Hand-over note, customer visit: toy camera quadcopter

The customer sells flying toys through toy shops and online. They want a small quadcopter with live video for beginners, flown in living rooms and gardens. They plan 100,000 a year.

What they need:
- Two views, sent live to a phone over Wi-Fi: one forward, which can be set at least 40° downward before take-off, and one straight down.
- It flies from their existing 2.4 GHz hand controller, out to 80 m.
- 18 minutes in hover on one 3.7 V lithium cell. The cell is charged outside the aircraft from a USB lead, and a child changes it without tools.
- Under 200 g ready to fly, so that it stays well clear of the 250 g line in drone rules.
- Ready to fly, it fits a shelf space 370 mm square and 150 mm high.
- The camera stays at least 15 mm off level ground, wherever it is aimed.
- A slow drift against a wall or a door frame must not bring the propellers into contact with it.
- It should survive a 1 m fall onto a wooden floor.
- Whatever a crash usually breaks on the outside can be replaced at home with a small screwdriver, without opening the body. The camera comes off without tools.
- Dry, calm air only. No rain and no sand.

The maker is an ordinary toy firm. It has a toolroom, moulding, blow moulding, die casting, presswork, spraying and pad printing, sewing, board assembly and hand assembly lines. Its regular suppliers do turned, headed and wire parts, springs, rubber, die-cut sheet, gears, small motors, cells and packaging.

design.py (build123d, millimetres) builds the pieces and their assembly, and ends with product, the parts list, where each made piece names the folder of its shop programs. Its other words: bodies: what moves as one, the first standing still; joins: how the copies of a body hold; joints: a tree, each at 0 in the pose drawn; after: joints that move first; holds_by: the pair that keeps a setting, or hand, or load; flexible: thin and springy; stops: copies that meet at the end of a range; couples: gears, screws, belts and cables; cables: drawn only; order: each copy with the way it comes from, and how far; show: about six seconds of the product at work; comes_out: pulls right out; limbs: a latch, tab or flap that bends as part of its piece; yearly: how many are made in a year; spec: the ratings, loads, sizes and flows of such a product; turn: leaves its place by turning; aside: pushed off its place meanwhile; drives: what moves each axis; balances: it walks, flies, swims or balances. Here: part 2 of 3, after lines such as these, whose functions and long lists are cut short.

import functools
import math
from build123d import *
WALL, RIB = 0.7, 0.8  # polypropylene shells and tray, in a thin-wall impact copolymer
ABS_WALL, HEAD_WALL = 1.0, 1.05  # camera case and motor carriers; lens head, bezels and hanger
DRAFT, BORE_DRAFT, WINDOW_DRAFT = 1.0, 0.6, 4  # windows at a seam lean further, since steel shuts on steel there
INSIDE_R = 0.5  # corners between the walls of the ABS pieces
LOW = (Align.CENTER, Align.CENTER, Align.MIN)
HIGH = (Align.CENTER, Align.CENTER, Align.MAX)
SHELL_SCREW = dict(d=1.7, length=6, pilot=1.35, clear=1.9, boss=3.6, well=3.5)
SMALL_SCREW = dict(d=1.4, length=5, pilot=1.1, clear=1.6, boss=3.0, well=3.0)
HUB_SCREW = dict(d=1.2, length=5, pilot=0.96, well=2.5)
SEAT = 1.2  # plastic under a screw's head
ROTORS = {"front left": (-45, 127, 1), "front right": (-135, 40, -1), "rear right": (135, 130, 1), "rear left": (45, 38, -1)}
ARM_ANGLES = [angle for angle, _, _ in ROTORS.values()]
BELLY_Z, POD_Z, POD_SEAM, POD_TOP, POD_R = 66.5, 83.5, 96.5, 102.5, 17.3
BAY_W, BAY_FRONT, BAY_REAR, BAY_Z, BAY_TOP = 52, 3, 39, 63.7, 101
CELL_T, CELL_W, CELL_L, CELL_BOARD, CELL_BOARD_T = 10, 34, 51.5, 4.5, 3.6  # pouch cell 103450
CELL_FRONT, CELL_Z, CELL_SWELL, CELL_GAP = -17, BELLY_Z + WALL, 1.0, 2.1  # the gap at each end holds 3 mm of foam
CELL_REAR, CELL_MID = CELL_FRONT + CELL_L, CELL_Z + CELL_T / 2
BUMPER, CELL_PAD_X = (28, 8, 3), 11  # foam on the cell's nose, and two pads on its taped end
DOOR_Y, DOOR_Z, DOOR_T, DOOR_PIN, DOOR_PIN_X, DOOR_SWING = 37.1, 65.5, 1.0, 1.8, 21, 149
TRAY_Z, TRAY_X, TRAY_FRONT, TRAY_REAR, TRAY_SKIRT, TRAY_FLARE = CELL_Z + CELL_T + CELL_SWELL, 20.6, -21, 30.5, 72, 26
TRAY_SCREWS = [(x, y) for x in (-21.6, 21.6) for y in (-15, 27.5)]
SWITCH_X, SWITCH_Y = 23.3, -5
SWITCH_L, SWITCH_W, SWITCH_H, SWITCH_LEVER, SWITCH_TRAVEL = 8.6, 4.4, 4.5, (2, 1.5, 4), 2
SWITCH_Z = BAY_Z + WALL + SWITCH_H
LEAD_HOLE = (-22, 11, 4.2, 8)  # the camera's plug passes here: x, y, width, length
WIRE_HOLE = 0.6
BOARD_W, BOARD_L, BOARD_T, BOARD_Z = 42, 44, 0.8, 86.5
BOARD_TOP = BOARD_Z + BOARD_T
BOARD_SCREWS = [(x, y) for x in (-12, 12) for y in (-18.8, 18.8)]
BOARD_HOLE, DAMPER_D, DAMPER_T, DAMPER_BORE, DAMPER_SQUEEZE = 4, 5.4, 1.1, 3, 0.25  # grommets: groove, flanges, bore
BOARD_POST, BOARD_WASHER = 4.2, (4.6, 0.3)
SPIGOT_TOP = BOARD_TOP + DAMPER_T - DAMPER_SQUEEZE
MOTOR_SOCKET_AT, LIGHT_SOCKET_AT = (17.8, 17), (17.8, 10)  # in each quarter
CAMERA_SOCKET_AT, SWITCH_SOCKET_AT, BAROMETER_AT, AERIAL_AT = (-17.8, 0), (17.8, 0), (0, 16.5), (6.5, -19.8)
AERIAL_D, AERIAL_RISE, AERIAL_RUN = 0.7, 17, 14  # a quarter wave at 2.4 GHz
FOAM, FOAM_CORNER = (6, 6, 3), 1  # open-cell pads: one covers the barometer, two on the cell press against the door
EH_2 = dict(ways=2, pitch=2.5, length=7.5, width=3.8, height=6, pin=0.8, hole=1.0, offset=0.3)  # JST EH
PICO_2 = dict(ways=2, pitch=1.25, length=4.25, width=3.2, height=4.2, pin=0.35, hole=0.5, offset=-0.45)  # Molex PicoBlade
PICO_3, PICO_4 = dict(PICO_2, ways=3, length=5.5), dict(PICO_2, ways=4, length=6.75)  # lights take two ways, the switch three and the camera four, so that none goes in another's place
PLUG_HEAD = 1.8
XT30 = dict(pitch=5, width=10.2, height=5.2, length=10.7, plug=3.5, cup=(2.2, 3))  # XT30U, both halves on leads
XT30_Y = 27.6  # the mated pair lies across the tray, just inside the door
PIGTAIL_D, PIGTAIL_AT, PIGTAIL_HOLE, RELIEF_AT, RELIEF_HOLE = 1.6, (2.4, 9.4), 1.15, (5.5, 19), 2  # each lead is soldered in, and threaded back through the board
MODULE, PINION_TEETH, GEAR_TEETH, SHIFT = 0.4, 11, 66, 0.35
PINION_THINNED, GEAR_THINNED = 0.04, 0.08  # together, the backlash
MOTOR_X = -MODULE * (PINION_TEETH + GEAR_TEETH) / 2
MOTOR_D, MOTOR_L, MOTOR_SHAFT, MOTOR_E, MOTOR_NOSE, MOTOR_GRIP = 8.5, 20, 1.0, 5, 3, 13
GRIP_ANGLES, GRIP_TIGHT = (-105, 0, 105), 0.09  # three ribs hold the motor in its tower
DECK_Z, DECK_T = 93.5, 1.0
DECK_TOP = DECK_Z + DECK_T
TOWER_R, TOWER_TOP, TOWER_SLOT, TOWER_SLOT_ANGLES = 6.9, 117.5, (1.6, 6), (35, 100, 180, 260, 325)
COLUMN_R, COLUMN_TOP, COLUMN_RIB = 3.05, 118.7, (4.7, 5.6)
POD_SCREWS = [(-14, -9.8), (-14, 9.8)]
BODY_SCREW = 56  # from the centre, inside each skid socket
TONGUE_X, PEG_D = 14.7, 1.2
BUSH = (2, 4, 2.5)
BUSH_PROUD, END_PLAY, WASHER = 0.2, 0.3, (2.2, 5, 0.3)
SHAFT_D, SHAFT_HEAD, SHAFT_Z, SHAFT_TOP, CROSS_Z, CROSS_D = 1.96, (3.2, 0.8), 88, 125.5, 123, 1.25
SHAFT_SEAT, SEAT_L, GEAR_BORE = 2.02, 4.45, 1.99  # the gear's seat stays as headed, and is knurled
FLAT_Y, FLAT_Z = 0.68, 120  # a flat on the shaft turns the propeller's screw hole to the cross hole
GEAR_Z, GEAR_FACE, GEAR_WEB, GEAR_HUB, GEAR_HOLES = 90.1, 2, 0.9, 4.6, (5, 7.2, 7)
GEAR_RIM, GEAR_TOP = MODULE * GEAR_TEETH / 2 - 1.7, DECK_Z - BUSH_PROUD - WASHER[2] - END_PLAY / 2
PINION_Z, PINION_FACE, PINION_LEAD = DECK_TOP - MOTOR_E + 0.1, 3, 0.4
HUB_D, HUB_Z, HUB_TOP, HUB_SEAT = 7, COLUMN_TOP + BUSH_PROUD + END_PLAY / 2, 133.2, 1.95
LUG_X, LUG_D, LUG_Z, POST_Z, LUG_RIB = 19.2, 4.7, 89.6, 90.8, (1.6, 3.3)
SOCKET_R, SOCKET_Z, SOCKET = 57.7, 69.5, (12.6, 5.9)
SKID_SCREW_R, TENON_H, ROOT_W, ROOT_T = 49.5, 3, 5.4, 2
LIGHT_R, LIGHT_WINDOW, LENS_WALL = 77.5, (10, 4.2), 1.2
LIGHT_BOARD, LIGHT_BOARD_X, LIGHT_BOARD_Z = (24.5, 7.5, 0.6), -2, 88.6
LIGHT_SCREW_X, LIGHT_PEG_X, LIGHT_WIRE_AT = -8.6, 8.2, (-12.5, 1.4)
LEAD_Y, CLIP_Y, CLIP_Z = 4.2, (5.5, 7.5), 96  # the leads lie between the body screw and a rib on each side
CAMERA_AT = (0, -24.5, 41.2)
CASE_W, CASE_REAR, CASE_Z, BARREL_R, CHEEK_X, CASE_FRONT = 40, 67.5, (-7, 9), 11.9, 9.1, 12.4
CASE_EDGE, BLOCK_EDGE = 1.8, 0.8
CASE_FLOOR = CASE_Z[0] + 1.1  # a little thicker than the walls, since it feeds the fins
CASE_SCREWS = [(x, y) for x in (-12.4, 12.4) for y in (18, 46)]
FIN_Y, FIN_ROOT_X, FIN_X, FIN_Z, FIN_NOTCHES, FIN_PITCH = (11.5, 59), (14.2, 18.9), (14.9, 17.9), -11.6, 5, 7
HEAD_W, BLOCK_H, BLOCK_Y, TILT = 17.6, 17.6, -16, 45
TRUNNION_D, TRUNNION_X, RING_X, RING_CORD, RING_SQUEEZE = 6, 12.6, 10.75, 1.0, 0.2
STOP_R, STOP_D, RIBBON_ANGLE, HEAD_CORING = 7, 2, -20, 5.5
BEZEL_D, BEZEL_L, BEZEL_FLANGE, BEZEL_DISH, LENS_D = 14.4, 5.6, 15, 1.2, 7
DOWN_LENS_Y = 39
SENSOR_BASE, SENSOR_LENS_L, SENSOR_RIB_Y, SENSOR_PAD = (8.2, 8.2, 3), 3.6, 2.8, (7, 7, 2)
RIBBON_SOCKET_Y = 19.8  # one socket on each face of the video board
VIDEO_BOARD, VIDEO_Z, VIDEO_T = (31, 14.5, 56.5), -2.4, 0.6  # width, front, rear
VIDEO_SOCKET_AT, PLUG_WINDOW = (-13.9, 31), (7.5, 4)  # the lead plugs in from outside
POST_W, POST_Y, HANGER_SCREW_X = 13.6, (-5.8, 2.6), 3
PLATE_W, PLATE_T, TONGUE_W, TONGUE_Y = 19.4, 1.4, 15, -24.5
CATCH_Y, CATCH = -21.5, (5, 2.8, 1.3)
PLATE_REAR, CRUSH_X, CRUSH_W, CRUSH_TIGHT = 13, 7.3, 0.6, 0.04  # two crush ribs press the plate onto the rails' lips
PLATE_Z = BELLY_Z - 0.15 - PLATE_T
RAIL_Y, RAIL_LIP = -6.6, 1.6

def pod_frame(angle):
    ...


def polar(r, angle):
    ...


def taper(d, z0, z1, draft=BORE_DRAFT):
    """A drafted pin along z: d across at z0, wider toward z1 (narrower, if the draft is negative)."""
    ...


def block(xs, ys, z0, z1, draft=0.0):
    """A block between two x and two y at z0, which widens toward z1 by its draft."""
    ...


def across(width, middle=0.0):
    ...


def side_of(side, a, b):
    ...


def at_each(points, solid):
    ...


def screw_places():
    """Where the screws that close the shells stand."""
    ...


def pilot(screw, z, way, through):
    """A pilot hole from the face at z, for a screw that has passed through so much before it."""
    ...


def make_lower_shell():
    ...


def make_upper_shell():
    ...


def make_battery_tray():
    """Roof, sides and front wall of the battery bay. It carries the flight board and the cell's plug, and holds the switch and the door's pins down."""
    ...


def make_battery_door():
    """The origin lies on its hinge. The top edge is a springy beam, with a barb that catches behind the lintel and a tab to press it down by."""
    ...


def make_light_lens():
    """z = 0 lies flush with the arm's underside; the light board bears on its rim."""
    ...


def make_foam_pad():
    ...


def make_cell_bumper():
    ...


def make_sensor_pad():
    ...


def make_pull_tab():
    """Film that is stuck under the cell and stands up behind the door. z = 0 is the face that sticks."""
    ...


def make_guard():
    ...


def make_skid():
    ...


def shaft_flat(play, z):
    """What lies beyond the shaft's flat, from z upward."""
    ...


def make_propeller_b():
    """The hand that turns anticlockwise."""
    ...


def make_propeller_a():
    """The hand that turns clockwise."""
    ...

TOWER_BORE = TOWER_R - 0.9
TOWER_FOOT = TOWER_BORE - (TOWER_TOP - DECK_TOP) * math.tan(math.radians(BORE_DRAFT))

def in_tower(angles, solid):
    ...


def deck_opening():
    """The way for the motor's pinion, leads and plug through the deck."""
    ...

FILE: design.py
def make_motor_carrier():
    bore, bush_seat = TOWER_BORE, BUSH[1] - 0.04
    with BuildPart() as carrier:
        with BuildSketch(Plane.XY.offset(DECK_Z)) as deck:
            with Locations((MOTOR_X, 0)):
                Circle(TOWER_R + 0.5)
            Circle(COLUMN_RIB[1] + 0.5)
            with Locations(((TONGUE_X + MOTOR_X) / 2, 0)):
                SlotCenterToCenter(TONGUE_X - MOTOR_X, 3.0)
            with Locations((POD_SCREWS[0][0], 0)):
                SlotCenterToCenter(2 * POD_SCREWS[1][1], 3.8, rotation=90)
            Rectangle(-MOTOR_X, 6, align=(Align.MAX, Align.CENTER))
        extrude(amount=DECK_T)
        add([Pos(MOTOR_X, 0) * taper(2 * TOWER_R, TOWER_TOP, DECK_Z + 0.5), taper(2 * COLUMN_R, COLUMN_TOP, DECK_Z + 0.5)])
        add(block((MOTOR_X + bore, -COLUMN_R + 0.5), across(ABS_WALL), TOWER_TOP, DECK_Z + 0.5, BORE_DRAFT))
        ring = lambda z, r, t: Wire.make_polygon([(2.5, -t / 2, z), (r, -t / 2, z), (r, t / 2, z), (2.5, t / 2, z)])
        rib = Solid.make_loft([ring(DECK_Z + 0.5, COLUMN_RIB[1], ABS_WALL + 0.45), ring(COLUMN_TOP - 0.3, COLUMN_RIB[0], ABS_WALL)], ruled=True)
        add([Rot(0, 0, a) * rib for a in (-90, 0, 90)])
        add(Pos(MOTOR_X, 0) * taper(2 * TOWER_FOOT, DECK_TOP, TOWER_TOP + 1), mode=Mode.SUBTRACT)
        # Three ribs grip the motor's can, with a lead-in at their tops
        add(in_tower(GRIP_ANGLES, block((MOTOR_D / 2 - 0.3, bore + 0.3), across(ABS_WALL), DECK_TOP + MOTOR_GRIP + 1, DECK_Z + 0.5, BORE_DRAFT)))
        add(Pos(MOTOR_X, 0) * (taper(MOTOR_D - GRIP_TIGHT, DECK_TOP, TOWER_TOP, 0) + taper(MOTOR_D - 0.15, DECK_TOP + MOTOR_GRIP, DECK_TOP + MOTOR_GRIP + 1.2, 30)), mode=Mode.SUBTRACT)
        add(in_tower(TOWER_SLOT_ANGLES, block((bore - 1, TOWER_R + 1), across(TOWER_SLOT[0]), TOWER_TOP - TOWER_SLOT[1], TOWER_TOP + 1, DRAFT)), mode=Mode.SUBTRACT)
        add(deck_opening(), mode=Mode.SUBTRACT)
        add(at_each(POD_SCREWS, taper(SHELL_SCREW["clear"], DECK_Z - 1, DECK_TOP + 1, 0)) + [Pos(TONGUE_X, 0) * taper(PEG_D + 0.1, DECK_Z - 1, DECK_TOP + 1, 0)], mode=Mode.SUBTRACT)
        seat = BUSH[2] - BUSH_PROUD  # each bush bears on a shoulder; gear and propeller shut them in
        with BuildSketch(Plane.XZ):
            Polygon((0, DECK_Z), (bush_seat / 2 + 0.3, DECK_Z), (bush_seat / 2, DECK_Z + 0.3), (bush_seat / 2, DECK_Z + seat), (1.7, DECK_Z + seat), (1.48, COLUMN_TOP - seat),
                    (bush_seat / 2, COLUMN_TOP - seat), (bush_seat / 2, COLUMN_TOP - 0.3), (bush_seat / 2 + 0.3, COLUMN_TOP), (0, COLUMN_TOP), align=None)
        revolve(axis=Axis.Z, mode=Mode.SUBTRACT)
    return carrier.part


def gear_outline(teeth, shift, thinned):
    """Involute teeth of 20 degrees, the first one on +x."""
    pressure, pitch = math.radians(20), MODULE * teeth / 2
    base, tip, root = pitch * math.cos(pressure), pitch + MODULE * (0.95 + shift), pitch - MODULE * (1.25 - shift)
    involute = lambda r: math.tan(math.acos(base / r)) - math.acos(base / r)
    half = lambda r: math.degrees((MODULE * (math.pi / 2 + 2 * shift * math.tan(pressure)) - thinned) / (2 * pitch) + involute(pitch) - involute(max(r, base)))
    radii = (root, (root + 1.3 * tip) / 2.3, tip)
    edges = []
    for k in range(teeth):
        middle = 360 * k / teeth
        up, down = ([polar(r, middle + side * half(r)) for r in radii] for side in (-1, 1))
        edges += [Edge.make_three_point_arc(*up), Edge.make_line(up[-1], down[-1]), Edge.make_three_point_arc(*down[::-1]), Edge.make_line(down[0], polar(root, middle + 360 / teeth - half(root)))]
    return Face(Wire(edges))


def make_main_gear():
    with BuildPart() as gear:
        with BuildSketch(Plane.XY.offset(GEAR_Z)):
            add(gear_outline(GEAR_TEETH, -SHIFT, GEAR_THINNED))
        extrude(amount=GEAR_FACE)
        add([taper(2 * GEAR_RIM, GEAR_Z + GEAR_FACE / 2 + s * GEAR_WEB / 2, GEAR_Z + GEAR_FACE / 2 + s * 2, 3) for s in (-1, 1)], mode=Mode.SUBTRACT)
        add([taper(GEAR_HUB, GEAR_Z + GEAR_FACE / 2, z, -DRAFT) for z in (SHAFT_Z, GEAR_TOP)])
        with Locations((0, 0, GEAR_TOP)):
            with PolarLocations(GEAR_HOLES[1], GEAR_HOLES[0]):
                Hole(GEAR_HOLES[2] / 2)
        with Locations(Plane((0, 0, SHAFT_Z), z_dir=(0, 0, -1))):
            CounterSinkHole(GEAR_BORE / 2, GEAR_BORE / 2 + 0.2, counter_sink_angle=90)
    return gear.part


def make_pinion():
    with BuildPart() as pinion:
        with BuildSketch():
            add(gear_outline(PINION_TEETH, SHIFT, PINION_THINNED))
            Circle((MOTOR_SHAFT - 0.01) / 2, mode=Mode.SUBTRACT)  # the motor's knurl cuts its own splines here
        extrude(amount=PINION_FACE)
        root = MODULE * (PINION_TEETH + 2 * SHIFT - 1)  # the teeth's lower ends are bevelled, and find their way into the gear's
        add(taper(2 * root, 0, PINION_LEAD, 0) - taper(root, 0, PINION_LEAD, 60), mode=Mode.SUBTRACT)
        add(taper(MOTOR_SHAFT - 0.1, PINION_FACE - 0.3, PINION_FACE, 40), mode=Mode.SUBTRACT)
    return pinion.part


def make_rotor_shaft():
    """Headed pin, knurled under the gear, with a flat and a cross hole for the propeller. z = 0 is the face of its head."""
    r, seat, head, length = SHAFT_D / 2, SHAFT_SEAT / 2, SHAFT_HEAD, SHAFT_TOP - SHAFT_Z
    with BuildPart() as shaft:
        with BuildSketch(Plane.XZ):
            Polygon((0, -head[1]), (head[0] / 2 - 0.2, -head[1]), (head[0] / 2, 0.2 - head[1]), (head[0] / 2, 0), (seat, 0), (seat, SEAT_L), (r, SEAT_L), (r, length - 0.3), (r - 0.2, length), (0, length), align=None)
        revolve(axis=Axis.Z)
        with Locations(Location((0, 0, CROSS_Z - SHAFT_Z), (90, 0, 0))):
            Cylinder(CROSS_D / 2, 2 * SHAFT_D, mode=Mode.SUBTRACT)
        add(shaft_flat(0, FLAT_Z - SHAFT_Z), mode=Mode.SUBTRACT)
    return shaft.part


def case_plan(wall):
    """The camera's case seen from above, drafted both ways from z = 0."""
    half, cheek, front, rear, r = CASE_W / 2 - wall, CHEEK_X + wall, CASE_FRONT + wall, CASE_REAR - wall, BARREL_R - wall
    with BuildPart() as plan:
        with BuildSketch() as outline:
            Polygon((-half, -r - 2), (-cheek, -r - 2), (-cheek, front), (cheek, front), (cheek, -r - 2), (half, -r - 2), (half, rear), (-half, rear), align=None)
            fillet(outline.vertices().group_by(Axis.Y)[-1], 3 - wall)
        extrude(amount=BARREL_R + 1, both=True, taper=DRAFT)
    return plan.part


@functools.cache
def case_body(wall=0.0):
    """The camera's case: two round cheeks and the box behind them."""
    half, rear, r = CASE_W / 2 - wall, CASE_REAR - wall, BARREL_R - wall
    with BuildPart() as body:
        with BuildSketch(Plane.YZ):
            Circle(r)
            with Locations((0, CASE_Z[0] + wall)):
                Rectangle(rear + 2, CASE_Z[1] - CASE_Z[0] - 2 * wall, align=(Align.MIN, Align.MIN))
        extrude(amount=CASE_W, both=True)
        add(case_plan(wall), mode=Mode.INTERSECT)
        rims = body.edges().filter_by(lambda e: abs(e.center().X) > half - 0.5 and abs(e.center().Z) > 1 and e.center().Y < r and e.geom_type != GeomType.LINE)
        fillet(rims, CASE_EDGE - wall)
    return body.part


@functools.cache
def case_room():
    """The hollow of the case, rounded where its walls meet."""
    with BuildPart() as cheeks:
        Cylinder(BARREL_R - ABS_WALL, CASE_W, rotation=(0, 90, 0))
        add(case_plan(ABS_WALL), mode=Mode.INTERSECT)
        fillet(cheeks.edges().filter_by(lambda e: abs(e.center().Z) > 1 and e.geom_type != GeomType.LINE), CASE_EDGE - ABS_WALL)
    with BuildPart() as room:
        add(block(across(CASE_W), (0, CASE_REAR), CASE_FLOOR, CASE_Z[1] - ABS_WALL))
        add(case_plan(ABS_WALL), mode=Mode.INTERSECT)
        fillet(room.faces().filter_by(Plane.XY).edges().filter_by(lambda e: e.center().Y > 1), INSIDE_R)
        add(cheeks.part)
    return room.part


def along_x(solid):
    return Rot(0, 90, 0) * solid


def case_notches(way):
    """Openings at the case's seam: the trunnions' saddles with their ring grooves, the slot whose ends stop the tilt, and ways for ribbon and plug."""
    stop = STOP_R * math.sin(math.radians(TILT / 2)) + STOP_D / 2
    groove = TRUNNION_D + 2 * (RING_CORD - RING_SQUEEZE)
    return [along_x(taper(TRUNNION_D + 0.2, -TRUNNION_X - 1, TRUNNION_X + 1, 0)), *[along_x(taper(groove, *across(1.5, s * RING_X), 0)) for s in (-1, 1)],
            block(across(2 * RING_X), (STOP_R - 2, STOP_R + 1.5), -way * 0.1, way * stop, -WINDOW_DRAFT),
            block(across(8.5), across(4, CASE_FRONT), -way * 0.1, way * 5.5, -WINDOW_DRAFT),
            block(across(3, -CASE_W / 2), across(PLUG_WINDOW[0], VIDEO_SOCKET_AT[1]), -way * 0.1, way * PLUG_WINDOW[1] / 2, -WINDOW_DRAFT)]


def case_half(way):
    """What the two halves share. way: 1 the upper, -1 the lower."""
    with BuildPart() as inside:
        add([block(across(ABS_WALL, s * (TRUNNION_X - 0.6)), across(9.4), 0, way * BARREL_R, BORE_DRAFT) for s in (-1, 1)])  # saddles
        add([block(side_of(s, CHEEK_X + 0.4, TRUNNION_X - 0.6), across(ABS_WALL, y), way * 2, way * BARREL_R, BORE_DRAFT) for s in (-1, 1) for y in (-2, 2)])  # ribs that squeeze the rings
        add(at_each(CASE_SCREWS, taper(SMALL_SCREW["boss"], VIDEO_Z + VIDEO_T, BARREL_R)) if way > 0 else at_each(CASE_SCREWS, taper(SMALL_SCREW["well"] + 2 * ABS_WALL, VIDEO_Z, -BARREL_R)))
        if way < 0:  # ribs that stand above the seam and locate the top
            add([block(side_of(s, CASE_W / 2 - 2.8, CASE_W / 2 - ABS_WALL - 0.15), across(ABS_WALL, y), 1, -BARREL_R, 0.5) for s in (-1, 1) for y in (22, 58)])
            add([block(side_of(s, CASE_W / 2 - 2, CASE_W / 2), across(ABS_WALL + 0.2, y), -0.3, -BARREL_R, 0.5) for s in (-1, 1) for y in (22, 58)])
        add(case_body(ABS_WALL / 2), mode=Mode.INTERSECT)
    with BuildPart() as half:
        add(case_body())
        add(case_room(), mode=Mode.SUBTRACT)
        split(bisect_by=Plane.XY, keep=Keep.TOP if way > 0 else Keep.BOTTOM)
        add(inside.part)
        add(case_notches(way), mode=Mode.SUBTRACT)
    return half.part


def hanger_screws():
    return [(s * HANGER_SCREW_X, sum(POST_Y) / 2 - CAMERA_AT[1]) for s in (-1, 1)]


def make_camera_top():
    screw = SMALL_SCREW
    with BuildPart() as top:
        add(case_half(1))
        add(at_each(hanger_screws(), taper(screw["boss"], CASE_Z[1] - 4.2, CASE_Z[1] - 0.3)))
        add(at_each(hanger_screws(), pilot(screw, CASE_Z[1], -1, 0.5)), mode=Mode.SUBTRACT)
        add(at_each(CASE_SCREWS, pilot(screw, VIDEO_Z + VIDEO_T, 1, SEAT + VIDEO_T)), mode=Mode.SUBTRACT)
    return top.part


def fins(wall=0.0):
    """The two fins under the case; with wall, their hollows, which stay clear of the screw wells."""
    ring = lambda z, xs, less: Wire.make_polygon([(xs[0] + wall, FIN_Y[0] + less, z), (xs[1] - wall, FIN_Y[0] + less, z), (xs[1] - wall, FIN_Y[1] - less, z), (xs[0] + wall, FIN_Y[1] - less, z)])
    if wall:
        fin = Solid.make_loft([ring(CASE_Z[0] + 1.2, FIN_ROOT_X, 2), ring(FIN_Z + 1.1 + wall, FIN_X, 3.5)], ruled=True)
        fin = fin.fillet(INSIDE_R, [edge for edge in fin.edges() if edge.center().Z < CASE_Z[0]])
    else:
        fin = Solid.make_loft([ring(CASE_Z[0] + 0.4, FIN_ROOT_X, 0), ring(FIN_Z, FIN_X, 2.5)], ruled=True)
        fin = fin.fillet(0.7, fin.edges().group_by(Axis.Z)[0].filter_by(Axis.Y))
        fin -= [block((FIN_ROOT_X[0], CASE_W), across(2.4, FIN_Y[0] + 8 + k * FIN_PITCH), FIN_Z + 1.1, FIN_Z - 1, 5) for k in range(FIN_NOTCHES)]
    return [fin, fin.mirror(Plane.YZ)]


def make_camera_bottom():
    screw, floor = SMALL_SCREW, CASE_FLOOR
    with BuildPart() as bottom:
        add(case_half(-1))
        add(fins())
        underside = bottom.faces().filter_by(Plane.XY).filter_by(lambda f: abs(f.center().Z - CASE_Z[0]) < 0.01)[0]
        fillet([edge for root in underside.inner_wires() for edge in root.edges()], INSIDE_R)  # the fins' roots
        add(fins(ABS_WALL), mode=Mode.SUBTRACT)
        # Two ribs keep the lower bezel's square flange from turning
        add([block(across(ABS_WALL, s * (BEZEL_FLANGE + ABS_WALL + 0.15) / 2), across(BEZEL_FLANGE - 4, DOWN_LENS_Y), floor + HEAD_WALL, floor - 0.2, DRAFT) for s in (-1, 1)])
        add(Pos(0, DOWN_LENS_Y) * taper(BEZEL_D + 0.1, CASE_Z[0] - 1, CASE_Z[0] + 2, 0), mode=Mode.SUBTRACT)
        add(at_each(CASE_SCREWS, taper(screw["well"], VIDEO_Z - SEAT, -BARREL_R) + taper(screw["clear"], 0, VIDEO_Z - 2, 0)), mode=Mode.SUBTRACT)
    return bottom.part


def head_block(wall):
    with BuildPart() as nose:
        with BuildSketch(Plane.YZ):
            Rectangle(-BLOCK_Y - wall, BLOCK_H - 2 * wall, align=(Align.MAX, Align.CENTER))
        extrude(amount=HEAD_W / 2 - wall, both=True, taper=BORE_DRAFT)
        fillet(nose.edges().filter_by(Axis.Y).filter_by(lambda e: abs(e.center().X) > 1), 2.6 - wall)
        if wall < BLOCK_EDGE:
            fillet(nose.edges().filter_by(lambda e: e.center().Y < BLOCK_Y + wall + 0.3 and (abs(e.center().X) > 1)), BLOCK_EDGE - wall)
    return nose.part


def head_drum(wall):
    with BuildPart() as drum:
        with BuildSketch(Plane.YZ):
            Circle(BARREL_R - 0.1 - wall)
        extrude(amount=HEAD_W / 2 - wall, both=True, taper=BORE_DRAFT)
    return drum.part


@functools.cache
def head_body(wall=0.0):
    """The drum and its square lens block, drafted both ways from x = 0."""
    return head_drum(wall) + head_block(wall)


@functools.cache
def head_room():
    """The hollow of the lens head, rounded where its walls meet."""
    drum, nose = head_drum(HEAD_WALL), head_block(HEAD_WALL)
    with BuildPart() as room:
        add(drum.fillet(INSIDE_R, drum.faces().filter_by(Plane.YZ).edges()))
        front = nose.faces().filter_by(lambda f: f.center().Y < BLOCK_Y + HEAD_WALL + 0.3)
        add(nose.fillet(INSIDE_R - 0.1, front.edges().filter_by(lambda e: abs(e.center().X) > 1)))  # less here, to clear the bezel's flange
    return room.part


def head_notches(way):
    """Openings at the head's seam, for the bezel and for the ribbon."""
    ribbon = block(across(3.3), (BARREL_R - 3, BARREL_R + 1), -way * 0.1, way * 3.5, -WINDOW_DRAFT)
    return [Pos(0, BLOCK_Y) * Rot(90, 0, 0) * taper(BEZEL_D + 0.1, -HEAD_WALL - 0.4, 1, 0), Rot(RIBBON_ANGLE, 0, 0) * along_x(ribbon)]


def head_half(way):
    """What the two halves of the lens head share. way: 1 the left, -1 the right."""
    side = way * HEAD_W / 2
    with BuildPart() as half:
        add(head_body())
        add(head_room(), mode=Mode.SUBTRACT)
        split(bisect_by=Plane.YZ, keep=Keep.TOP if way > 0 else Keep.BOTTOM)
        add([along_x(taper(SMALL_SCREW["well"] + 2 * HEAD_WALL, 0, side - way * 0.3)), along_x(taper(TRUNNION_D, side - way * 0.3, way * TRUNNION_X, 0))])
        add(Pos(0, *polar(STOP_R, -TILT / 2)) * along_x(taper(STOP_D, side - way * 0.3, way * (CHEEK_X + 1.2), 0)))
        add([block((side - way * 0.4, way * 4.8), (BLOCK_Y + 2 * HEAD_WALL + 0.12, BLOCK_Y + 3 * HEAD_WALL + 0.12), z - HEAD_WALL / 2, z + HEAD_WALL / 2) for z in (-6, 6)])  # behind the bezel's flange
        add(head_notches(way), mode=Mode.SUBTRACT)
    return half.part


def make_lens_head_left():
    screw = SMALL_SCREW
    with BuildPart() as half:
        add(head_half(1))
        add([along_x(pilot(screw, 0, 1, SEAT)), along_x(taper(screw["well"], HEAD_CORING, TRUNNION_X + 1))], mode=Mode.SUBTRACT)
    return half.part


def make_lens_head_right():
    screw = SMALL_SCREW
    with BuildPart() as half:
        add(head_half(-1))
        add([along_x(taper(screw["clear"], 1, -2, 0)), along_x(taper(screw["well"], -SEAT, -TRUNNION_X - 1))], mode=Mode.SUBTRACT)
    return half.part


def make_lens_bezel():
    """z = 0 is the face of its flange; the dish looks to +z."""
    r, lens, foot = BEZEL_D / 2, LENS_D / 2 + 0.04, BEZEL_L - BEZEL_DISH - SENSOR_LENS_L
    with BuildPart() as bezel:
        with BuildSketch(Plane.XZ):
            Polygon((r, 0), (r - 0.08, BEZEL_L - 0.3), (r - 0.35, BEZEL_L), (r - 1, BEZEL_L), (lens, BEZEL_L - BEZEL_DISH), (lens, foot + 0.3), (lens + 0.2, foot), (lens + HEAD_WALL, foot), (lens + HEAD_WALL + 0.05, BEZEL_L - BEZEL_DISH - 0.85),
                    (r - HEAD_WALL - 0.1, BEZEL_L - 1.45), (r - HEAD_WALL, 0), align=None)
        revolve(axis=Axis.Z)
        with BuildSketch():
            RectangleRounded(BEZEL_FLANGE, BEZEL_FLANGE, 1.5)
            Circle(r - HEAD_WALL, mode=Mode.SUBTRACT)
        extrude(amount=-HEAD_WALL)
        # Four ribs hold the sensor's square base level
        ribs = [block(side_of(s, lens - 0.6, r - 1.4), across(ABS_WALL, t * SENSOR_RIB_Y), -HEAD_WALL, BEZEL_L - 1.4, 0.5) for s in (-1, 1) for t in (-1, 1)]
        add([rib - block(across(SENSOR_BASE[0] + 0.08), across(BEZEL_D), foot, -2, DRAFT) for rib in ribs])
    return bezel.part


def make_camera_hanger():
    foot, top = CAMERA_AT[2] + CASE_Z[1], PLATE_Z + PLATE_T
    with BuildPart() as hanger:
        with BuildSketch(Plane.XY.offset(PLATE_Z)) as plate:
            a, b, shoulder = PLATE_W / 2, TONGUE_W / 2, RAIL_Y - 1
            Polygon((b, TONGUE_Y), (b, shoulder - 3), (a, shoulder), (a, PLATE_REAR - 1), (a - 0.6, PLATE_REAR), (0.6 - a, PLATE_REAR), (-a, PLATE_REAR - 1), (-a, shoulder), (-b, shoulder - 3), (-b, TONGUE_Y), align=None)
            fillet(plate.vertices().group_by(Axis.Y)[0], 2)
        extrude(amount=PLATE_T)
        add(block(across(POST_W), POST_Y, PLATE_Z, foot, -DRAFT))
        fillet(hanger.faces().filter_by(Plane.XY).sort_by(Axis.Z)[1].inner_wires()[0].edges(), INSIDE_R)  # the post's root
        hollow = block(across(POST_W - 2 * HEAD_WALL), (POST_Y[0] + HEAD_WALL, POST_Y[1] - HEAD_WALL), top + 0.01, foot + SEAT, -DRAFT)
        add(hollow.fillet(INSIDE_R, hollow.edges().filter_by(lambda e: e.center().Z < PLATE_Z)), mode=Mode.SUBTRACT)
        with BuildSketch(Plane.YZ):
            Polygon((CATCH_Y, top), (CATCH_Y + CATCH[1], top), (CATCH_Y + 0.5, top + CATCH[2]), (CATCH_Y, top + CATCH[2]), align=None)
        extrude(amount=CATCH[0] / 2, both=True)
        with BuildSketch(Plane.YZ):  # a bevel lets a fingernail in over the tongue
            Polygon((TONGUE_Y, top - 0.6), (TONGUE_Y + 1.5, top), (TONGUE_Y, top), align=None)
        extrude(amount=b, both=True, mode=Mode.SUBTRACT)
        with BuildSketch(Plane.YZ):  # another leads the plate onto the lips
            Polygon((PLATE_REAR - 1, PLATE_Z), (PLATE_REAR, PLATE_Z), (PLATE_REAR, PLATE_Z + 0.3), align=None)
        extrude(amount=a, both=True, mode=Mode.SUBTRACT)
        with BuildSketch(*[Plane.YZ.offset(s * CRUSH_X) for s in (-1, 1)]):
            Polygon((RAIL_Y, top), (PLATE_REAR, top), (PLATE_REAR - 1.5, BELLY_Z + CRUSH_TIGHT), (RAIL_Y, BELLY_Z + CRUSH_TIGHT), align=None)
        extrude(amount=CRUSH_W / 2, both=True)
        add([Pos(x, y + CAMERA_AT[1]) * taper(SMALL_SCREW["clear"], foot - 1, foot + 2, 0) for x, y in hanger_screws()], mode=Mode.SUBTRACT)
    return hanger.part


def sockets_on_flight_board():
    """Each socket's kind and place, by what it serves."""
    place = lambda x, y: Pos(x, y) * Rot(0, 0, -90 if x > 0 else 90)
    found = {"camera": (PICO_4, place(*CAMERA_SOCKET_AT)), "switch": (PICO_3, place(*SWITCH_SOCKET_AT))}
    for name, (angle, _, _) in ROTORS.items():
        sx, sy = (math.copysign(1, v) for v in polar(1, angle))
        found["motor " + name] = EH_2, place(sx * MOTOR_SOCKET_AT[0], sy * MOTOR_SOCKET_AT[1])
        found["light " + name] = PICO_2, place(sx * LIGHT_SOCKET_AT[0], sy * LIGHT_SOCKET_AT[1])
    return found


SOCKETS = sockets_on_flight_board()
VIDEO_SOCKET = Pos(*VIDEO_SOCKET_AT) * Rot(0, 0, -90)
LYING = Pos(0, 1.05, PICO_4["width"] / 2) * Rot(90, 0, 0)  # how a right-angle socket's body lies over its pins
LYING_L = 5.5


def pin_row(kind):
    return [((k - (kind["ways"] - 1) / 2) * kind["pitch"], 0) for k in range(kind["ways"])]


def make_flight_board():
    with BuildPart() as board:
        with BuildSketch():
            RectangleRounded(BOARD_W, BOARD_L, 2)
            with Locations(*BOARD_SCREWS):
                Circle(BOARD_HOLE / 2, mode=Mode.SUBTRACT)
            for kind, place in SOCKETS.values():
                with Locations(*[place * Pos(*pin) for pin in pin_row(kind)]):
                    Circle(kind["hole"] / 2, mode=Mode.SUBTRACT)
            for (x, y), hole in ((PIGTAIL_AT, PIGTAIL_HOLE), (RELIEF_AT, RELIEF_HOLE)):
                with Locations((-x, y), (x, y)):
                    Circle(hole / 2, mode=Mode.SUBTRACT)
            with Locations(AERIAL_AT):
                Circle(WIRE_HOLE / 2, mode=Mode.SUBTRACT)
        extrude(amount=BOARD_T)
    return board.part


def make_video_board():
    width, front, rear = VIDEO_BOARD
    with BuildPart() as board:
        with BuildSketch():
            with Locations((0, (front + rear) / 2)):
                RectangleRounded(width, rear - front, 2)
            with Locations(*CASE_SCREWS):
                Circle(SMALL_SCREW["clear"] / 2, mode=Mode.SUBTRACT)
            with Locations(*[VIDEO_SOCKET * Pos(*pin) for pin in pin_row(PICO_4)]):
                Circle(PICO_4["hole"] / 2, mode=Mode.SUBTRACT)
        extrude(amount=VIDEO_T)
    return board.part


def make_light_board():
    """The origin lies at the lens's middle; it is fitted with its lamps down."""
    with BuildPart() as board:
        with BuildSketch():
            with Locations((LIGHT_BOARD_X, 0)):
                RectangleRounded(*LIGHT_BOARD[:2], 1)
            with Locations((LIGHT_SCREW_X, 0)):
                Circle(SMALL_SCREW["clear"] / 2, mode=Mode.SUBTRACT)
            with Locations((LIGHT_PEG_X, 0)):
                Circle(PEG_D / 2 + 0.1, mode=Mode.SUBTRACT)
            with Locations(*[(LIGHT_WIRE_AT[0], s * LIGHT_WIRE_AT[1]) for s in (-1, 1)]):
                Circle(WIRE_HOLE / 2, mode=Mode.SUBTRACT)
        extrude(amount=LIGHT_BOARD[2])
    return board.part


# Bought parts


def tapping_screw(screw):
    d, length = screw["d"], screw["length"]
    with BuildPart() as body:
        with BuildSketch(Plane.XZ):
            Polygon((0, -length), (0.1 * d, -length), (d / 2, 0.8 * d - length), (d / 2, 0), (0.95 * d, 0), (0.95 * d, 0.48 * d), (0.65 * d, 0.83 * d), (0, 0.83 * d), align=None)
        revolve(axis=Axis.Z)
        with Locations(Pos(0, 0, 0.83 * d), Pos(0, 0, 0.83 * d) * Rot(0, 0, 90)):
            Box(1.05 * d, 0.25 * d, 0.5 * d, align=HIGH, mode=Mode.SUBTRACT)
    return body.part


def make_board_screw():
    """A tapping screw with a washer head."""
    with BuildPart() as body:
        add(tapping_screw(SMALL_SCREW))
        Cylinder(BOARD_WASHER[0] / 2, BOARD_WASHER[1], align=LOW)
    return body.part


def make_board_damper():
    """z = 0 is the underside of the board that sits in its groove."""
    with BuildPart() as grommet:
        with Locations((0, 0, -DAMPER_T), (0, 0, BOARD_T)):
            Cylinder(DAMPER_D / 2, DAMPER_T, align=LOW)
        fillet(grommet.edges().filter_by(GeomType.CIRCLE), 0.3)
        Cylinder(BOARD_HOLE / 2, BOARD_T, align=LOW)
        Cylinder(DAMPER_BORE / 2, 4 * (DAMPER_T + BOARD_T), mode=Mode.SUBTRACT)
    return grommet.part

def ring(bore, outside, length):
    with BuildPart() as body:
        Cylinder(outside / 2, length, align=LOW)
        Hole(bore / 2)
    return body.part


def make_friction_ring():
    with BuildPart() as body:
        Torus((TRUNNION_D + RING_CORD) / 2, RING_CORD / 2)
    return body.part


def make_motor_can():
    with BuildPart() as can:
        Cylinder(MOTOR_D / 2, MOTOR_L, align=HIGH)
        fillet(can.edges().group_by(Axis.Z)[-1], 0.4)
        with Locations((0, 0, 0.2)):
            Cylinder(MOTOR_NOSE / 2, 0.6)
        with Locations((0, 0, -MOTOR_L)):
            Cylinder(MOTOR_D / 2 - 0.5, 0.8, mode=Mode.SUBTRACT)  # the rear cap lies inside the rim
        with Locations((0, 0, 0.5)):
            Hole(MOTOR_SHAFT / 2 + 0.03, MOTOR_L - 1.5)
    return can.part


def make_motor_shaft():
    """Its end has a straight knurl, 1.1 across its crests; it is drawn plain"""
    with BuildPart() as shaft:
        with Locations((0, 0, MOTOR_E)):
            Cylinder(MOTOR_SHAFT / 2, MOTOR_E + MOTOR_L - 3, align=HIGH)
        chamfer(shaft.edges().group_by(Axis.Z)[-1], 0.1)
    return shaft.part


def make_battery():
    with BuildPart() as cell:
        with Locations((0, -CELL_BOARD / 2, 0)):
            Box(CELL_W, CELL_L - CELL_BOARD, CELL_T, align=LOW)
        fillet(cell.edges().filter_by(Axis.Y), 0.3 * CELL_T)
        with Locations((0, (CELL_L - CELL_BOARD) / 2, CELL_T / 2)):
            Box(CELL_W - 1.5, CELL_BOARD, CELL_BOARD_T)  # protection board under tape
    return cell.part


def make_aerial():
    """z = 0 is the top of the board that its stripped end is soldered into."""
    with BuildPart() as aerial:
        with BuildLine(Plane.XZ):
            FilletPolyline((0, 0), (0, AERIAL_RISE), (-AERIAL_RUN, AERIAL_RISE), radius=4)
        with BuildSketch():
            Circle(AERIAL_D / 2)
        sweep()
        Cylinder(WIRE_HOLE / 2 - 0.1, BOARD_T + 0.5, align=HIGH)
    return aerial.part


def make_switch_body():
    with BuildPart() as body:
        Box(SWITCH_L - 0.4, SWITCH_W - 0.4, SWITCH_H, align=LOW)
        with Locations((0, 0, 0.8)):
            Box(SWITCH_L, SWITCH_W, SWITCH_H - 0.8, align=LOW)  # steel frame
        with Locations((0, 0, SWITCH_H)):
            Box(SWITCH_LEVER[0] + SWITCH_TRAVEL + 0.04, SWITCH_LEVER[1] + 0.2, 2, mode=Mode.SUBTRACT)
        with GridLocations(2, 0, 3, 1):
            Box(0.6, 0.4, 3.2, align=HIGH)
    return body.part


def make_switch_lever():
    with BuildPart() as lever:
        with Locations((-SWITCH_TRAVEL / 2, 0, SWITCH_H - 0.95)):
            Box(*SWITCH_LEVER[:2], SWITCH_LEVER[2] + 0.95, align=LOW)
    return lever.part


def make_sensor_module():
    """z = 0 is the shoulder under its lens barrel."""
    with BuildPart() as module:
        Box(*SENSOR_BASE, align=HIGH)
        with BuildSketch(Plane.XZ):
            with BuildLine():
                Polyline((0, SENSOR_LENS_L + 0.4), (0, 0), (LENS_D / 2, 0), (LENS_D / 2, SENSOR_LENS_L), (2.8, SENSOR_LENS_L), (2.4, SENSOR_LENS_L - 0.3))
                TangentArc((0, SENSOR_LENS_L + 0.4), (2.4, SENSOR_LENS_L - 0.3), tangent=(1, 0))
            make_face()
        revolve(axis=Axis.Z)
    return module.part


def plug_nose(kind, depth, less=0.0):
    """The keyed section that enters a socket, from its mouth at z = 0 downward."""
    with BuildPart() as nose:
        Box(kind["length"] - 1.1 - less, kind["width"] - 1.1 - less, depth, align=HIGH)
        Box(1.2 - less, kind["width"] / 2, depth, align=(Align.CENTER, Align.MIN, Align.MAX))
    return nose.part


def socket(kind, lying=False):
    """The origin lies on the board, in the middle of the row of pins."""
    tall, place = (LYING_L, LYING) if lying else (kind["height"], Pos(0, -kind["offset"]))
    with BuildPart() as body:
        add(place * block(across(kind["length"]), across(kind["width"]), 0, tall))
        add(place * Pos(0, 0, tall) * plug_nose(kind, 3), mode=Mode.SUBTRACT)
        with Locations(*pin_row(kind)):
            Cylinder(kind["pin"] / 2, 2, align=HIGH)
    return body.part


def plug(kind):
    """z = 0 is the shoulder that meets the socket's mouth."""
    with BuildPart() as body:
        Box(kind["length"], kind["width"], PLUG_HEAD, align=LOW)
        add(plug_nose(kind, 2.9, -0.02))
    return body.part


def solder_cups(z, way):
    d, length = XT30["cup"]
    return at_each([(s * XT30["pitch"] / 2, 0) for s in (-1, 1)], taper(d, z, z + way * length, 0))


def make_battery_socket():
    """The XT30's half on the flight board's leads. z = 0 is its mouth."""
    with BuildPart() as body:
        Box(XT30["width"], XT30["height"], XT30["length"], align=HIGH)
        add(plug_nose(dict(length=XT30["width"], width=XT30["height"]), 6), mode=Mode.SUBTRACT)
        add(solder_cups(-XT30["length"], -1))
    return body.part


def make_battery_plug():
    """The XT30's half on the cell's leads."""
    with BuildPart() as body:
        Box(XT30["width"], XT30["height"], XT30["plug"], align=LOW)
        add(plug_nose(dict(length=XT30["width"], width=XT30["height"]), 5.9, -0.02))
        add(solder_cups(XT30["plug"], 1))
    return body.part


CAMERA = Pos(*CAMERA_AT)
FLIGHT_BOARD = Pos(0, 0, BOARD_Z)
VIDEO_TOP = CAMERA * Pos(0, 0, VIDEO_Z + VIDEO_T)
UPSIDE_DOWN = Rot(180, 0, 0)
SWITCH = Pos(SWITCH_X, SWITCH_Y, SWITCH_Z) * Rot(0, 0, 90) * UPSIDE_DOWN
DOOR = Pos(0, DOOR_Y, DOOR_Z)
BEZELS = [CAMERA * Pos(0, BLOCK_Y + HEAD_WALL + 0.08) * Rot(90, 0, 0), CAMERA * Pos(0, DOWN_LENS_Y, CASE_FLOOR) * UPSIDE_DOWN]
SENSOR_BACK = BEZEL_L - BEZEL_DISH - SENSOR_LENS_L - SENSOR_BASE[2]  # in a bezel's frame
BATTERY_PLUG = Plane(((XT30["length"] - XT30["plug"]) / 2, XT30_Y, TRAY_Z + WALL + XT30["height"] / 2), x_dir=(0, 1, 0), z_dir=(1, 0, 0)).location
ON_END = Rot(-90, 0, 0) * Pos(0, 0, -FOAM[2] / 2)  # foam is drawn at its free thickness, in the middle of the gap that squeezes it
VIDEO_PLUG = VIDEO_TOP * VIDEO_SOCKET * LYING * Pos(0, 0, LYING_L)
PODS = [pod_frame(angle) for angle in ARM_ANGLES]
LIGHTS = [Rot(0, 0, angle) * Pos(LIGHT_R, 0) for angle in ARM_ANGLES]
SPINS = [(pod_frame(angle) * Rot(0, 0, blades - angle), hand) for angle, blades, hand in ROTORS.values()]
MOTOR = Pos(MOTOR_X, 0, DECK_TOP) * UPSIDE_DOWN


def socket_place(name):
    return Pos(0, 0, BOARD_TOP) * SOCKETS[name][1]


def plug_place(name):
    kind = SOCKETS[name][0]
    return socket_place(name) * Pos(0, -kind["offset"], kind["height"])


MOTOR_LEADS = ["motor " + name for name in ROTORS]
SIGNAL_LEADS = ["light " + name for name in ROTORS]

if __name__ == "__main__":
    guard, skid, carrier, gear, pinion, shaft = make_guard(), make_skid(), make_motor_carrier(), make_main_gear(), make_pinion(), make_rotor_shaft()
    propeller_a, propeller_b, can, motor_shaft = make_propeller_a(), make_propeller_b(), make_motor_can(), make_motor_shaft()
    bezel, sensor, lens, light_board, damper = make_lens_bezel(), make_sensor_module(), make_light_lens(), make_light_board(), make_board_damper()
    bush, washer, friction_ring, pad = ring(*BUSH), ring(*WASHER), make_friction_ring(), make_foam_pad()
    screw, small_screw, hub_screw = tapping_screw(SHELL_SCREW), tapping_screw(SMALL_SCREW), tapping_screw(HUB_SCREW)
    board_screw = make_board_screw()
    motor_socket, motor_plug, signal_socket, signal_plug, camera_plug = socket(EH_2), plug(EH_2), socket(PICO_2), plug(PICO_2), plug(PICO_4)
    assembly = Compound(children=[
        Location() * make_lower_shell(),  # Lower shell-1
        Location() * make_upper_shell(),  # Upper shell-1
        *[place * Pos(0, 0, DECK_Z - SEAT) * UPSIDE_DOWN * screw for place in screw_places()],  # Shell screw
        *[pod * carrier for pod in PODS],  # Motor carrier
        *[pod * Pos(0, 0, z) * bush for pod in PODS for z in (DECK_Z - BUSH_PROUD, COLUMN_TOP + BUSH_PROUD - BUSH[2])],  # Bush
        *[pod * Pos(0, 0, GEAR_TOP) * washer for pod in PODS],  # Thrust washer
        *[pod * MOTOR * can for pod in PODS],  # Motor can
        *[pod * MOTOR * motor_shaft for pod in PODS],  # Motor shaft
        *[pod * Pos(MOTOR_X, 0, PINION_Z) * Rot(0, 0, 180) * pinion for pod in PODS],  # Pinion
        *[pod * gear for pod in PODS],  # Main gear
        *[spin * Pos(0, 0, SHAFT_Z) * shaft for spin, _ in SPINS],  # Rotor shaft
        *[spin * propeller_a for spin, hand in SPINS if hand < 0],  # Propeller A
        *[spin * propeller_b for spin, hand in SPINS if hand > 0],  # Propeller B
        *[spin * Pos(0, HUB_SEAT, CROSS_Z) * Rot(-90, 0, 0) * hub_screw for spin, _ in SPINS],  # Propeller screw
        *[pod * guard for pod in PODS],  # Guard
        *[pod * Pos(LUG_X, 0, LUG_Z) * UPSIDE_DOWN * small_screw for pod in PODS],  # Guard screw
        *[Rot(0, 0, angle) * skid for angle in (0, 180)],  # Skid
        *[Rot(0, 0, angle) * Pos(SKID_SCREW_R, 0, SOCKET_Z - ROOT_T) * UPSIDE_DOWN * screw for angle in ARM_ANGLES],  # Skid screw
        *[light * Pos(0, 0, POD_Z) * lens for light in LIGHTS],  # Light lens
        *[light * Pos(0, 0, LIGHT_BOARD_Z + LIGHT_BOARD[2]) * UPSIDE_DOWN * light_board for light in LIGHTS],  # Light board
        *[light * Pos(LIGHT_SCREW_X, 0, LIGHT_BOARD_Z + LIGHT_BOARD[2]) * small_screw for light in LIGHTS],  # Light screw
        Location() * make_battery_tray(),  # Battery tray-1
        *[Pos(x, y, TRAY_Z + WALL) * screw for x, y in TRAY_SCREWS],  # Tray screw
        DOOR * make_battery_door(),  # Battery door-1
        Pos(0, CELL_FRONT + CELL_L / 2, CELL_Z) * make_battery(),  # Battery-1
        Pos(0, CELL_FRONT - CELL_GAP / 2, CELL_MID) * ON_END * make_cell_bumper(),  # Cell bumper-1
        Pos(0, 0, CELL_Z) * make_pull_tab(),  # Pull tab-1
        SWITCH * make_switch_body(),  # Switch body-1
        SWITCH * make_switch_lever(),  # Switch lever-1
        *[Pos(x, y, BOARD_Z) * damper for x, y in BOARD_SCREWS],  # Board damper
        FLIGHT_BOARD * make_flight_board(),  # Flight board-1
        *[Pos(x, y, SPIGOT_TOP) * board_screw for x, y in BOARD_SCREWS],  # Board screw
        *[place * pad for place in (Pos(*BAROMETER_AT, BOARD_TOP), *[Pos(s * CELL_PAD_X, CELL_REAR + CELL_GAP / 2, CELL_MID) * ON_END for s in (-1, 1)])],  # Foam pad
        Pos(*AERIAL_AT, BOARD_TOP) * make_aerial(),  # Aerial-1
        BATTERY_PLUG * make_battery_socket(),  # Battery socket-1
        BATTERY_PLUG * make_battery_plug(),  # Battery plug-1
        *[socket_place(name) * motor_socket for name in MOTOR_LEADS],  # Motor socket
        *[plug_place(name) * motor_plug for name in MOTOR_LEADS],  # Motor plug
        *[socket_place(name) * signal_socket for name in SIGNAL_LEADS],  # Signal socket
        *[plug_place(name) * signal_plug for name in SIGNAL_LEADS],  # Signal plug
        socket_place("switch") * socket(PICO_3),  # Switch socket-1
        plug_place("switch") * plug(PICO_3),  # Switch plug-1
        socket_place("camera") * socket(PICO_4),  # Camera socket-1
        *[place * camera_plug for place in (plug_place("camera"), VIDEO_PLUG)],  # Camera plug
        Location() * make_camera_hanger(),  # Camera hanger-1
        *[CAMERA * Pos(x, y, CASE_Z[1] + SEAT) * small_screw for x, y in hanger_screws()],  # Hanger screw
        CAMERA * make_camera_top(),  # Camera top-1
        CAMERA * make_camera_bottom(),  # Camera bottom-1
        *[CAMERA * Pos(x, y, VIDEO_Z - SEAT) * UPSIDE_DOWN * small_screw for x, y in CASE_SCREWS],  # Camera screw
        CAMERA * Pos(0, 0, VIDEO_Z) * make_video_board(),  # Video board-1
        VIDEO_TOP * VIDEO_SOCKET * socket(PICO_4, lying=True),  # Video socket-1
        CAMERA * make_lens_head_left(),  # Lens head left-1
        CAMERA * make_lens_head_right(),  # Lens head right-1
        CAMERA * Pos(-SEAT, 0) * Rot(0, -90, 0) * small_screw,  # Head screw-1
        *[CAMERA * Pos(s * RING_X, 0) * Rot(0, 90, 0) * friction_ring for s in (1, -1)],  # Friction ring
        *[place * bezel for place in BEZELS],  # Lens bezel
        *[place * Pos(0, 0, BEZEL_L - BEZEL_DISH - SENSOR_LENS_L) * sensor for place in BEZELS],  # Sensor module
        CAMERA * Pos(0, DOWN_LENS_Y, (VIDEO_Z + CASE_FLOOR - SENSOR_BACK - SENSOR_PAD[2]) / 2) * make_sensor_pad(),  # Sensor pad-1
    ])


def xyz(place, x=0, y=0, z=0):
    return [round(v, 3) for v in (place * Pos(x, y, z)).position]


def way(place, x, y, z):
    return xyz(Location((0, 0, 0), place.orientation), x, y, z)


def via(place, point, heading, body="airframe"):
    """A cable's point and heading, given in a frame."""
    return [body, xyz(place, *point), way(place, *heading)]


def wire(d, colour, *through):
    return {"d": d, "finish": colour + " pvc", "through": list(through)}


UP, DOWN, INBOARD = (0, 0, 1), (0, 0, -1), (-1, 0, 0)
WORLD = Location()


def into_plug(name, pin, start, arch):
    """The last stretch of a lead: over its arch, and down into one way of its plug."""
    kind, place = SOCKETS[name][0], plug_place(name)
    end = xyz(place, pin * kind["pitch"] / 2, 0, PLUG_HEAD)
    toward = Vector(end[0] - start[0], end[1] - start[1], 0).normalized()
    return [via(WORLD, (end[0] - arch * toward.X, end[1] - arch * toward.Y, end[2] + arch), tuple(toward)), via(WORLD, end, DOWN)]


def arm_leads(name):
    """The motor's pair turns over in the tower and runs down beside the can; the two pairs pass on either side of the body's screw."""
    angle, _, hand = ROTORS[name]
    arm, pod, top = Rot(0, 0, angle), pod_frame(angle), DECK_TOP + MOTOR_L - 0.4
    side, flank = math.copysign(1, polar(1, angle)[0]), math.copysign(1, math.sin(math.radians(2 * angle)))
    leads = []
    for s, colour in zip((side * flank, -side * flank), ("red", "blue") if hand < 0 else ("white", "black")):  # plus first: it goes to pin 1, which is VBAT on every motor socket
        v, beside = s * 0.5, MOTOR_X - MOTOR_D / 2 - 0.75
        past = (BODY_SCREW, flank * LEAD_Y + v, CLIP_Z - 2)
        leads.append(wire(0.8, colour, via(pod, (MOTOR_X + 0.6, s * 1.6, top), UP), via(pod, (MOTOR_X - 2.2, s * 1.05, top + 3.1), INBOARD), via(pod, (beside, v, top), DOWN),
                          via(pod, (beside, v, DECK_Z + 0.2), DOWN), via(pod, (beside - 3, v, DECK_Z - 2.8), INBOARD),
                          via(arm, past, INBOARD), *into_plug("motor " + name, -s * flank * side, xyz(arm, *past), 3.5)))
    for s, colour in ((-1, "red"), (1, "black")):
        v, start = s * 0.4, LIGHT_R + LIGHT_WIRE_AT[0]
        past = (BODY_SCREW, -flank * LEAD_Y + v, CLIP_Z - 2)
        leads.append(wire(0.6, colour, via(arm, (start, s * LIGHT_WIRE_AT[1], LIGHT_BOARD_Z + LIGHT_BOARD[2]), UP),
                          via(arm, past, INBOARD), *into_plug("light " + name, s, xyz(arm, *past), 3)))
    return leads


def into_cup(start, end, side, top):
    """The slack of a battery lead: up from start, over an arch in the hull, and down into a solder cup that looks to this side."""
    foot = Vector(end[0] + side * 3 * PIGTAIL_D, end[1], 0)
    span = foot - Vector(*start[:2], 0)
    shoulder, middle = top - span.length / 2, foot - span / 2
    return [via(WORLD, (*start[:2], shoulder), UP), via(WORLD, (middle.X, middle.Y, top), tuple(span.normalized())), via(WORLD, (foot.X, foot.Y, shoulder), DOWN), via(WORLD, end, (-side, 0, 0))]


def battery_leads():
    """The cell's leads and the board's are both over 50 long, so the two halves of the plug are parted and joined outside the door."""
    leads, cup = [], XT30["cup"][1]
    for s, colour, cell_top, board_top in ((-1, "black", 97, 104), (1, "red", 99, 102)):
        pole = s * XT30["pitch"] / 2
        start = (pole, CELL_REAR - PIGTAIL_D / 2, CELL_MID + CELL_BOARD_T / 2)
        leads.append(wire(PIGTAIL_D, colour, via(WORLD, start, UP, "cell"), *into_cup(start, xyz(BATTERY_PLUG, pole, 0, XT30["plug"] + cup), 1, cell_top)))
        pad, relief = (Vector(s * x, y, BOARD_Z) for x, y in (PIGTAIL_AT, RELIEF_AT))
        under_board = (pad + relief) / 2 - Vector(0, 0, (relief - pad).length / 2)
        leads.append(wire(PIGTAIL_D, colour, via(WORLD, pad, DOWN), via(WORLD, under_board, tuple((relief - pad).normalized())), via(WORLD, relief, UP),
                          *into_cup(tuple(relief), xyz(BATTERY_PLUG, pole, 0, -XT30["length"] - cup), -1, board_top)))
    return leads


def body_leads():
    lead_x, lead_y, leads = LEAD_HOLE[0] - 0.6, LEAD_HOLE[1], []
    for s, colour in ((-1, "yellow"), (1, "black")):  # the switch's middle and rear pins: off as drawn, on when slid toward the tail; the plug's third way is empty
        y = SWITCH_Y + s + 1
        leads.append(wire(0.6, colour, via(WORLD, (SWITCH_X, y, SWITCH_Z + 3.2), UP), via(WORLD, (SWITCH_X + 0.5, y, BOARD_TOP + 4), UP), *into_plug("switch", -s - 1, (SWITCH_X + 0.5, y), 3.5)))
    for pin, colour in zip((-3, -1, 1, 3), ("red", "black", "yellow", "white")):  # the camera's lead: VSW, ground, serial out and in, each way to its like
        start, y = xyz(VIDEO_PLUG, pin * PICO_4["pitch"] / 2, 0, PLUG_HEAD), lead_y - 0.35 * pin
        leads.append(wire(0.6, colour, via(WORLD, start, INBOARD), via(WORLD, (start[0] - 4, start[1], start[2] + 4.5), UP),
                          via(WORLD, (lead_x, y, BAY_Z), UP), via(WORLD, (lead_x, y, BOARD_TOP + 5), UP), *into_plug("camera", pin, (lead_x, y), 5.8 - 0.4 * pin)))
    # The sensors' 24-way ribbons are 6 wide, and 12.5 at their sockets; they are drawn by their thickness
    # The front one leaves its sensor's upper edge and passes over the head's boss, so that both lie with their contacts toward the board and pin 1 on the same side
    head, edge = "lens head", (0, SENSOR_BASE[1] / 2, SENSOR_BACK + 0.3)
    ribbons = [[via(BEZELS[0], edge, (0, 1, 0), head), via(BEZELS[0], (0, edge[1] + 1.5, SENSOR_BACK - 1.2), DOWN, head), via(CAMERA, (0, 0, 5), (0, 1, -0.3), head), via(CAMERA, (0, 6, 0), (0, 0.6, -1), head),
                via(CAMERA, (0, *polar(BARREL_R - 0.5, RIBBON_ANGLE)), (0, 1, 0.1), head), via(CAMERA, (0, CASE_FRONT + 0.6, -2.6), (0, 1, 1)), via(CAMERA, (0, VIDEO_BOARD[1] + 1, VIDEO_Z + VIDEO_T + 0.6), (0, 1, 0))],
               [via(BEZELS[1], edge, (0, 1, 0)), via(CAMERA, (0, RIBBON_SOCKET_Y + 4.5, VIDEO_Z - 0.6), (0, -1, 0)), via(CAMERA, (0, RIBBON_SOCKET_Y + 1, VIDEO_Z - 0.6), (0, -1, 0))]]
    return leads + [{"d": 0.15, "finish": "amber plastic", "through": through} for through in ribbons]


def made(name, material, finish):
    return {name: {"folder": name.lower().replace(" ", "_"), "material": material, "finish": finish}}


def bought(name, what, material, finish, grams):
    return {name: {"bought": what, "material": material, "finish": finish, "grams": grams}}


def screws(screw, *names):
    return {name: {"bought": f"TAPPING {screw['d']}x{screw['length']}", "finish": "blackened steel"} for name in names}


def copies(name, *numbers):
    return [f"{name}-{n}" for n in numbers]


def put(names, heading=UP, travel=30):
    return {"put": names, "from": list(heading), "travel": travel}


FOUR = (1, 2, 3, 4)
PROPELLERS = ["Propeller B-1", "Propeller A-1", "Propeller B-2", "Propeller A-2"]
EACH_ROTOR = list(zip(FOUR, ROTORS, PODS, PROPELLERS))
BLACK, SILVER = "#18181a plastic", "#c4c6c9 paint"  # a pearl silver without metal flake, since the Wi-Fi aerial lies in the case
MOTOR_NAME = "coreless motor 8.5 x 20, knurled shaft 1, 3.7 V, 50000 rpm"
SWITCH_NAME = "slide switch SPDT, 8.6 x 4.4, 2 mm travel, lever 4"
CELL_TRAVEL = BAY_REAR - CELL_FRONT + BUMPER[2] + 1
RATIO = GEAR_TEETH / PINION_TEETH
SHOW_TURNS = lambda turns: {name + " rotor": 360 * turns * hand for name, (_, _, hand) in ROTORS.items()}


def drive_steps(n):
    return [{"group": f"geared shaft {n}", "steps": [{"put": [f"Rotor shaft-{n}"]}, put([f"Main gear-{n}"], UP, 45), put([f"Thrust washer-{n}"], UP, 40)]},
            {"group": f"motor {n}", "steps": [{"put": [f"Motor can-{n}", f"Motor shaft-{n}"]}, put([f"Pinion-{n}"], DOWN, 8)]},
            {"group": f"drive {n}", "steps": [{"put": [f"Motor carrier-{n}"]}, put([f"Bush-{2 * n - 1}"], DOWN, 6), put([f"Bush-{2 * n}"], UP, 6), put([f"@motor {n}"], UP, 35)]}]


product = {
    "name": "Toy camera quadcopter with four geared rotors",
    "yearly": 100000,
    "balances": True,
    "pieces": {
        **made("Lower shell", "PP", BLACK), **made("Upper shell", "PP", BLACK), **made("Battery tray", "PP", BLACK), **made("Battery door", "PP", BLACK),
        **made("Guard", "PP", BLACK), **made("Skid", "PP", BLACK), **made("Propeller A", "PP", BLACK), **made("Propeller B", "PP", BLACK),
        **made("Motor carrier", "ABS", BLACK), **made("Main gear", "acetal (POM)", "white plastic"), **made("Pinion", "PA6", "white plastic"),
        **made("Rotor shaft", "cold-heading steel C10C", "nickel"), **made("Light lens", "PC", "#3a3a3e plastic"),
        **made("Foam pad", "foam", "black foam"), **made("Cell bumper", "foam", "black foam"), **made("Sensor pad", "foam", "black foam"),
        "Pull tab": {"folder": "pull_tab", "material": "PET", "finish": "white plastic", "flexible": True},
        **made("Flight board", "FR4", "green"), **made("Video board", "FR4", "green"), **made("Light board", "FR4", "green"),
        **made("Camera top", "ABS", SILVER), **made("Camera bottom", "ABS", SILVER), **made("Lens head left", "ABS", SILVER), **made("Lens head right", "ABS", SILVER),
        **made("Lens bezel", "ABS", SILVER), **made("Camera hanger", "ABS", "#a9abae plastic"),
        **screws(SHELL_SCREW, "Shell screw", "Skid screw", "Tray screw"), **screws(HUB_SCREW, "Propeller screw"),
        **screws(SMALL_SCREW, "Guard screw", "Light screw", "Camera screw", "Hanger screw", "Head screw"),
        "Board screw": {"bought": "washer-head tapping screw 1.4 x 5, head 4.6", "material": "steel", "finish": "blackened steel", "grams": 0.11,
                        "threads": [{"male": True, "d": SMALL_SCREW["d"], "pitch": -0.45, "from": [0, 0, 0], "to": [0, 0, -SMALL_SCREW["length"]]}]},
        **bought("Board damper", "silicone damping grommet M3, 40 Shore A, for a 4 mm hole in a 0.8 mm board", "silicone", "grey rubber", 0.05),
        "Thrust washer": {"bought": "ISO7089 M2"}, "Friction ring": {"bought": "ORING 6x1", "material": "silicone"},
        **bought("Bush", "sintered bronze bush 2 x 4 x 2.5", "sintered bronze", "bronze", 0.16),
        **bought("Motor can", MOTOR_NAME, "steel, nickel plated", "nickel", 4.85), **bought("Motor shaft", MOTOR_NAME, "stainless steel", "steel", 0.15),
        **bought("Battery", "high-rate lithium polymer pouch cell 103450, 3.7 V, 1800 mAh, with leads and a 15 A protection board that has its own thermistor", "foil pouch, lithium polymer", "silver foil", 34),
        **bought("Switch body", SWITCH_NAME, "zinc steel", "zinc steel", 0.37), **bought("Switch lever", SWITCH_NAME, "pom", "black plastic", 0.04),
        **bought("Sensor module", "camera module OV2640, 2 megapixel, with lens and 24-way ribbon", "plastic and glass", "#101418 plastic", 0.5),
        **bought("Aerial", "insulated wire, 30 AWG, cut to 31 mm", "copper in PVC", "black pvc", 0.03),
        **bought("Battery socket", "XT30U-M plug, 15 A", "nylon and brass", "yellow plastic", 0.8), **bought("Battery plug", "XT30U-F plug, 15 A", "nylon and brass", "yellow plastic", 0.8),
        **bought("Motor socket", "JST EH header B2B-EH-A, 2 ways, 3 A", "nylon and brass", "white plastic", 0.15), **bought("Motor plug", "JST EH plug EHR-2, 2 ways, 3 A", "nylon and brass", "white plastic", 0.12),
        **bought("Signal socket", "PicoBlade header 53047, 2 ways, 1 A", "nylon and brass", "white plastic", 0.05), **bought("Signal plug", "PicoBlade plug 51021, 2 ways, 1 A", "nylon and brass", "white plastic", 0.04),
        **bought("Switch socket", "PicoBlade header 53047, 3 ways, 1 A", "nylon and brass", "white plastic", 0.07), **bought("Switch plug", "PicoBlade plug 51021, 3 ways, 1 A", "nylon and brass", "white plastic", 0.05),
        **bought("Camera socket", "PicoBlade header 53047, 4 ways, 1 A", "nylon and brass", "white plastic", 0.08), **bought("Camera plug", "PicoBlade plug 51021, 4 ways, 1 A", "nylon and brass", "white plastic", 0.07),
        **bought("Video socket", "PicoBlade right-angle header 53048, 4 ways, 1 A", "nylon and brass", "white plastic", 0.1),
    },
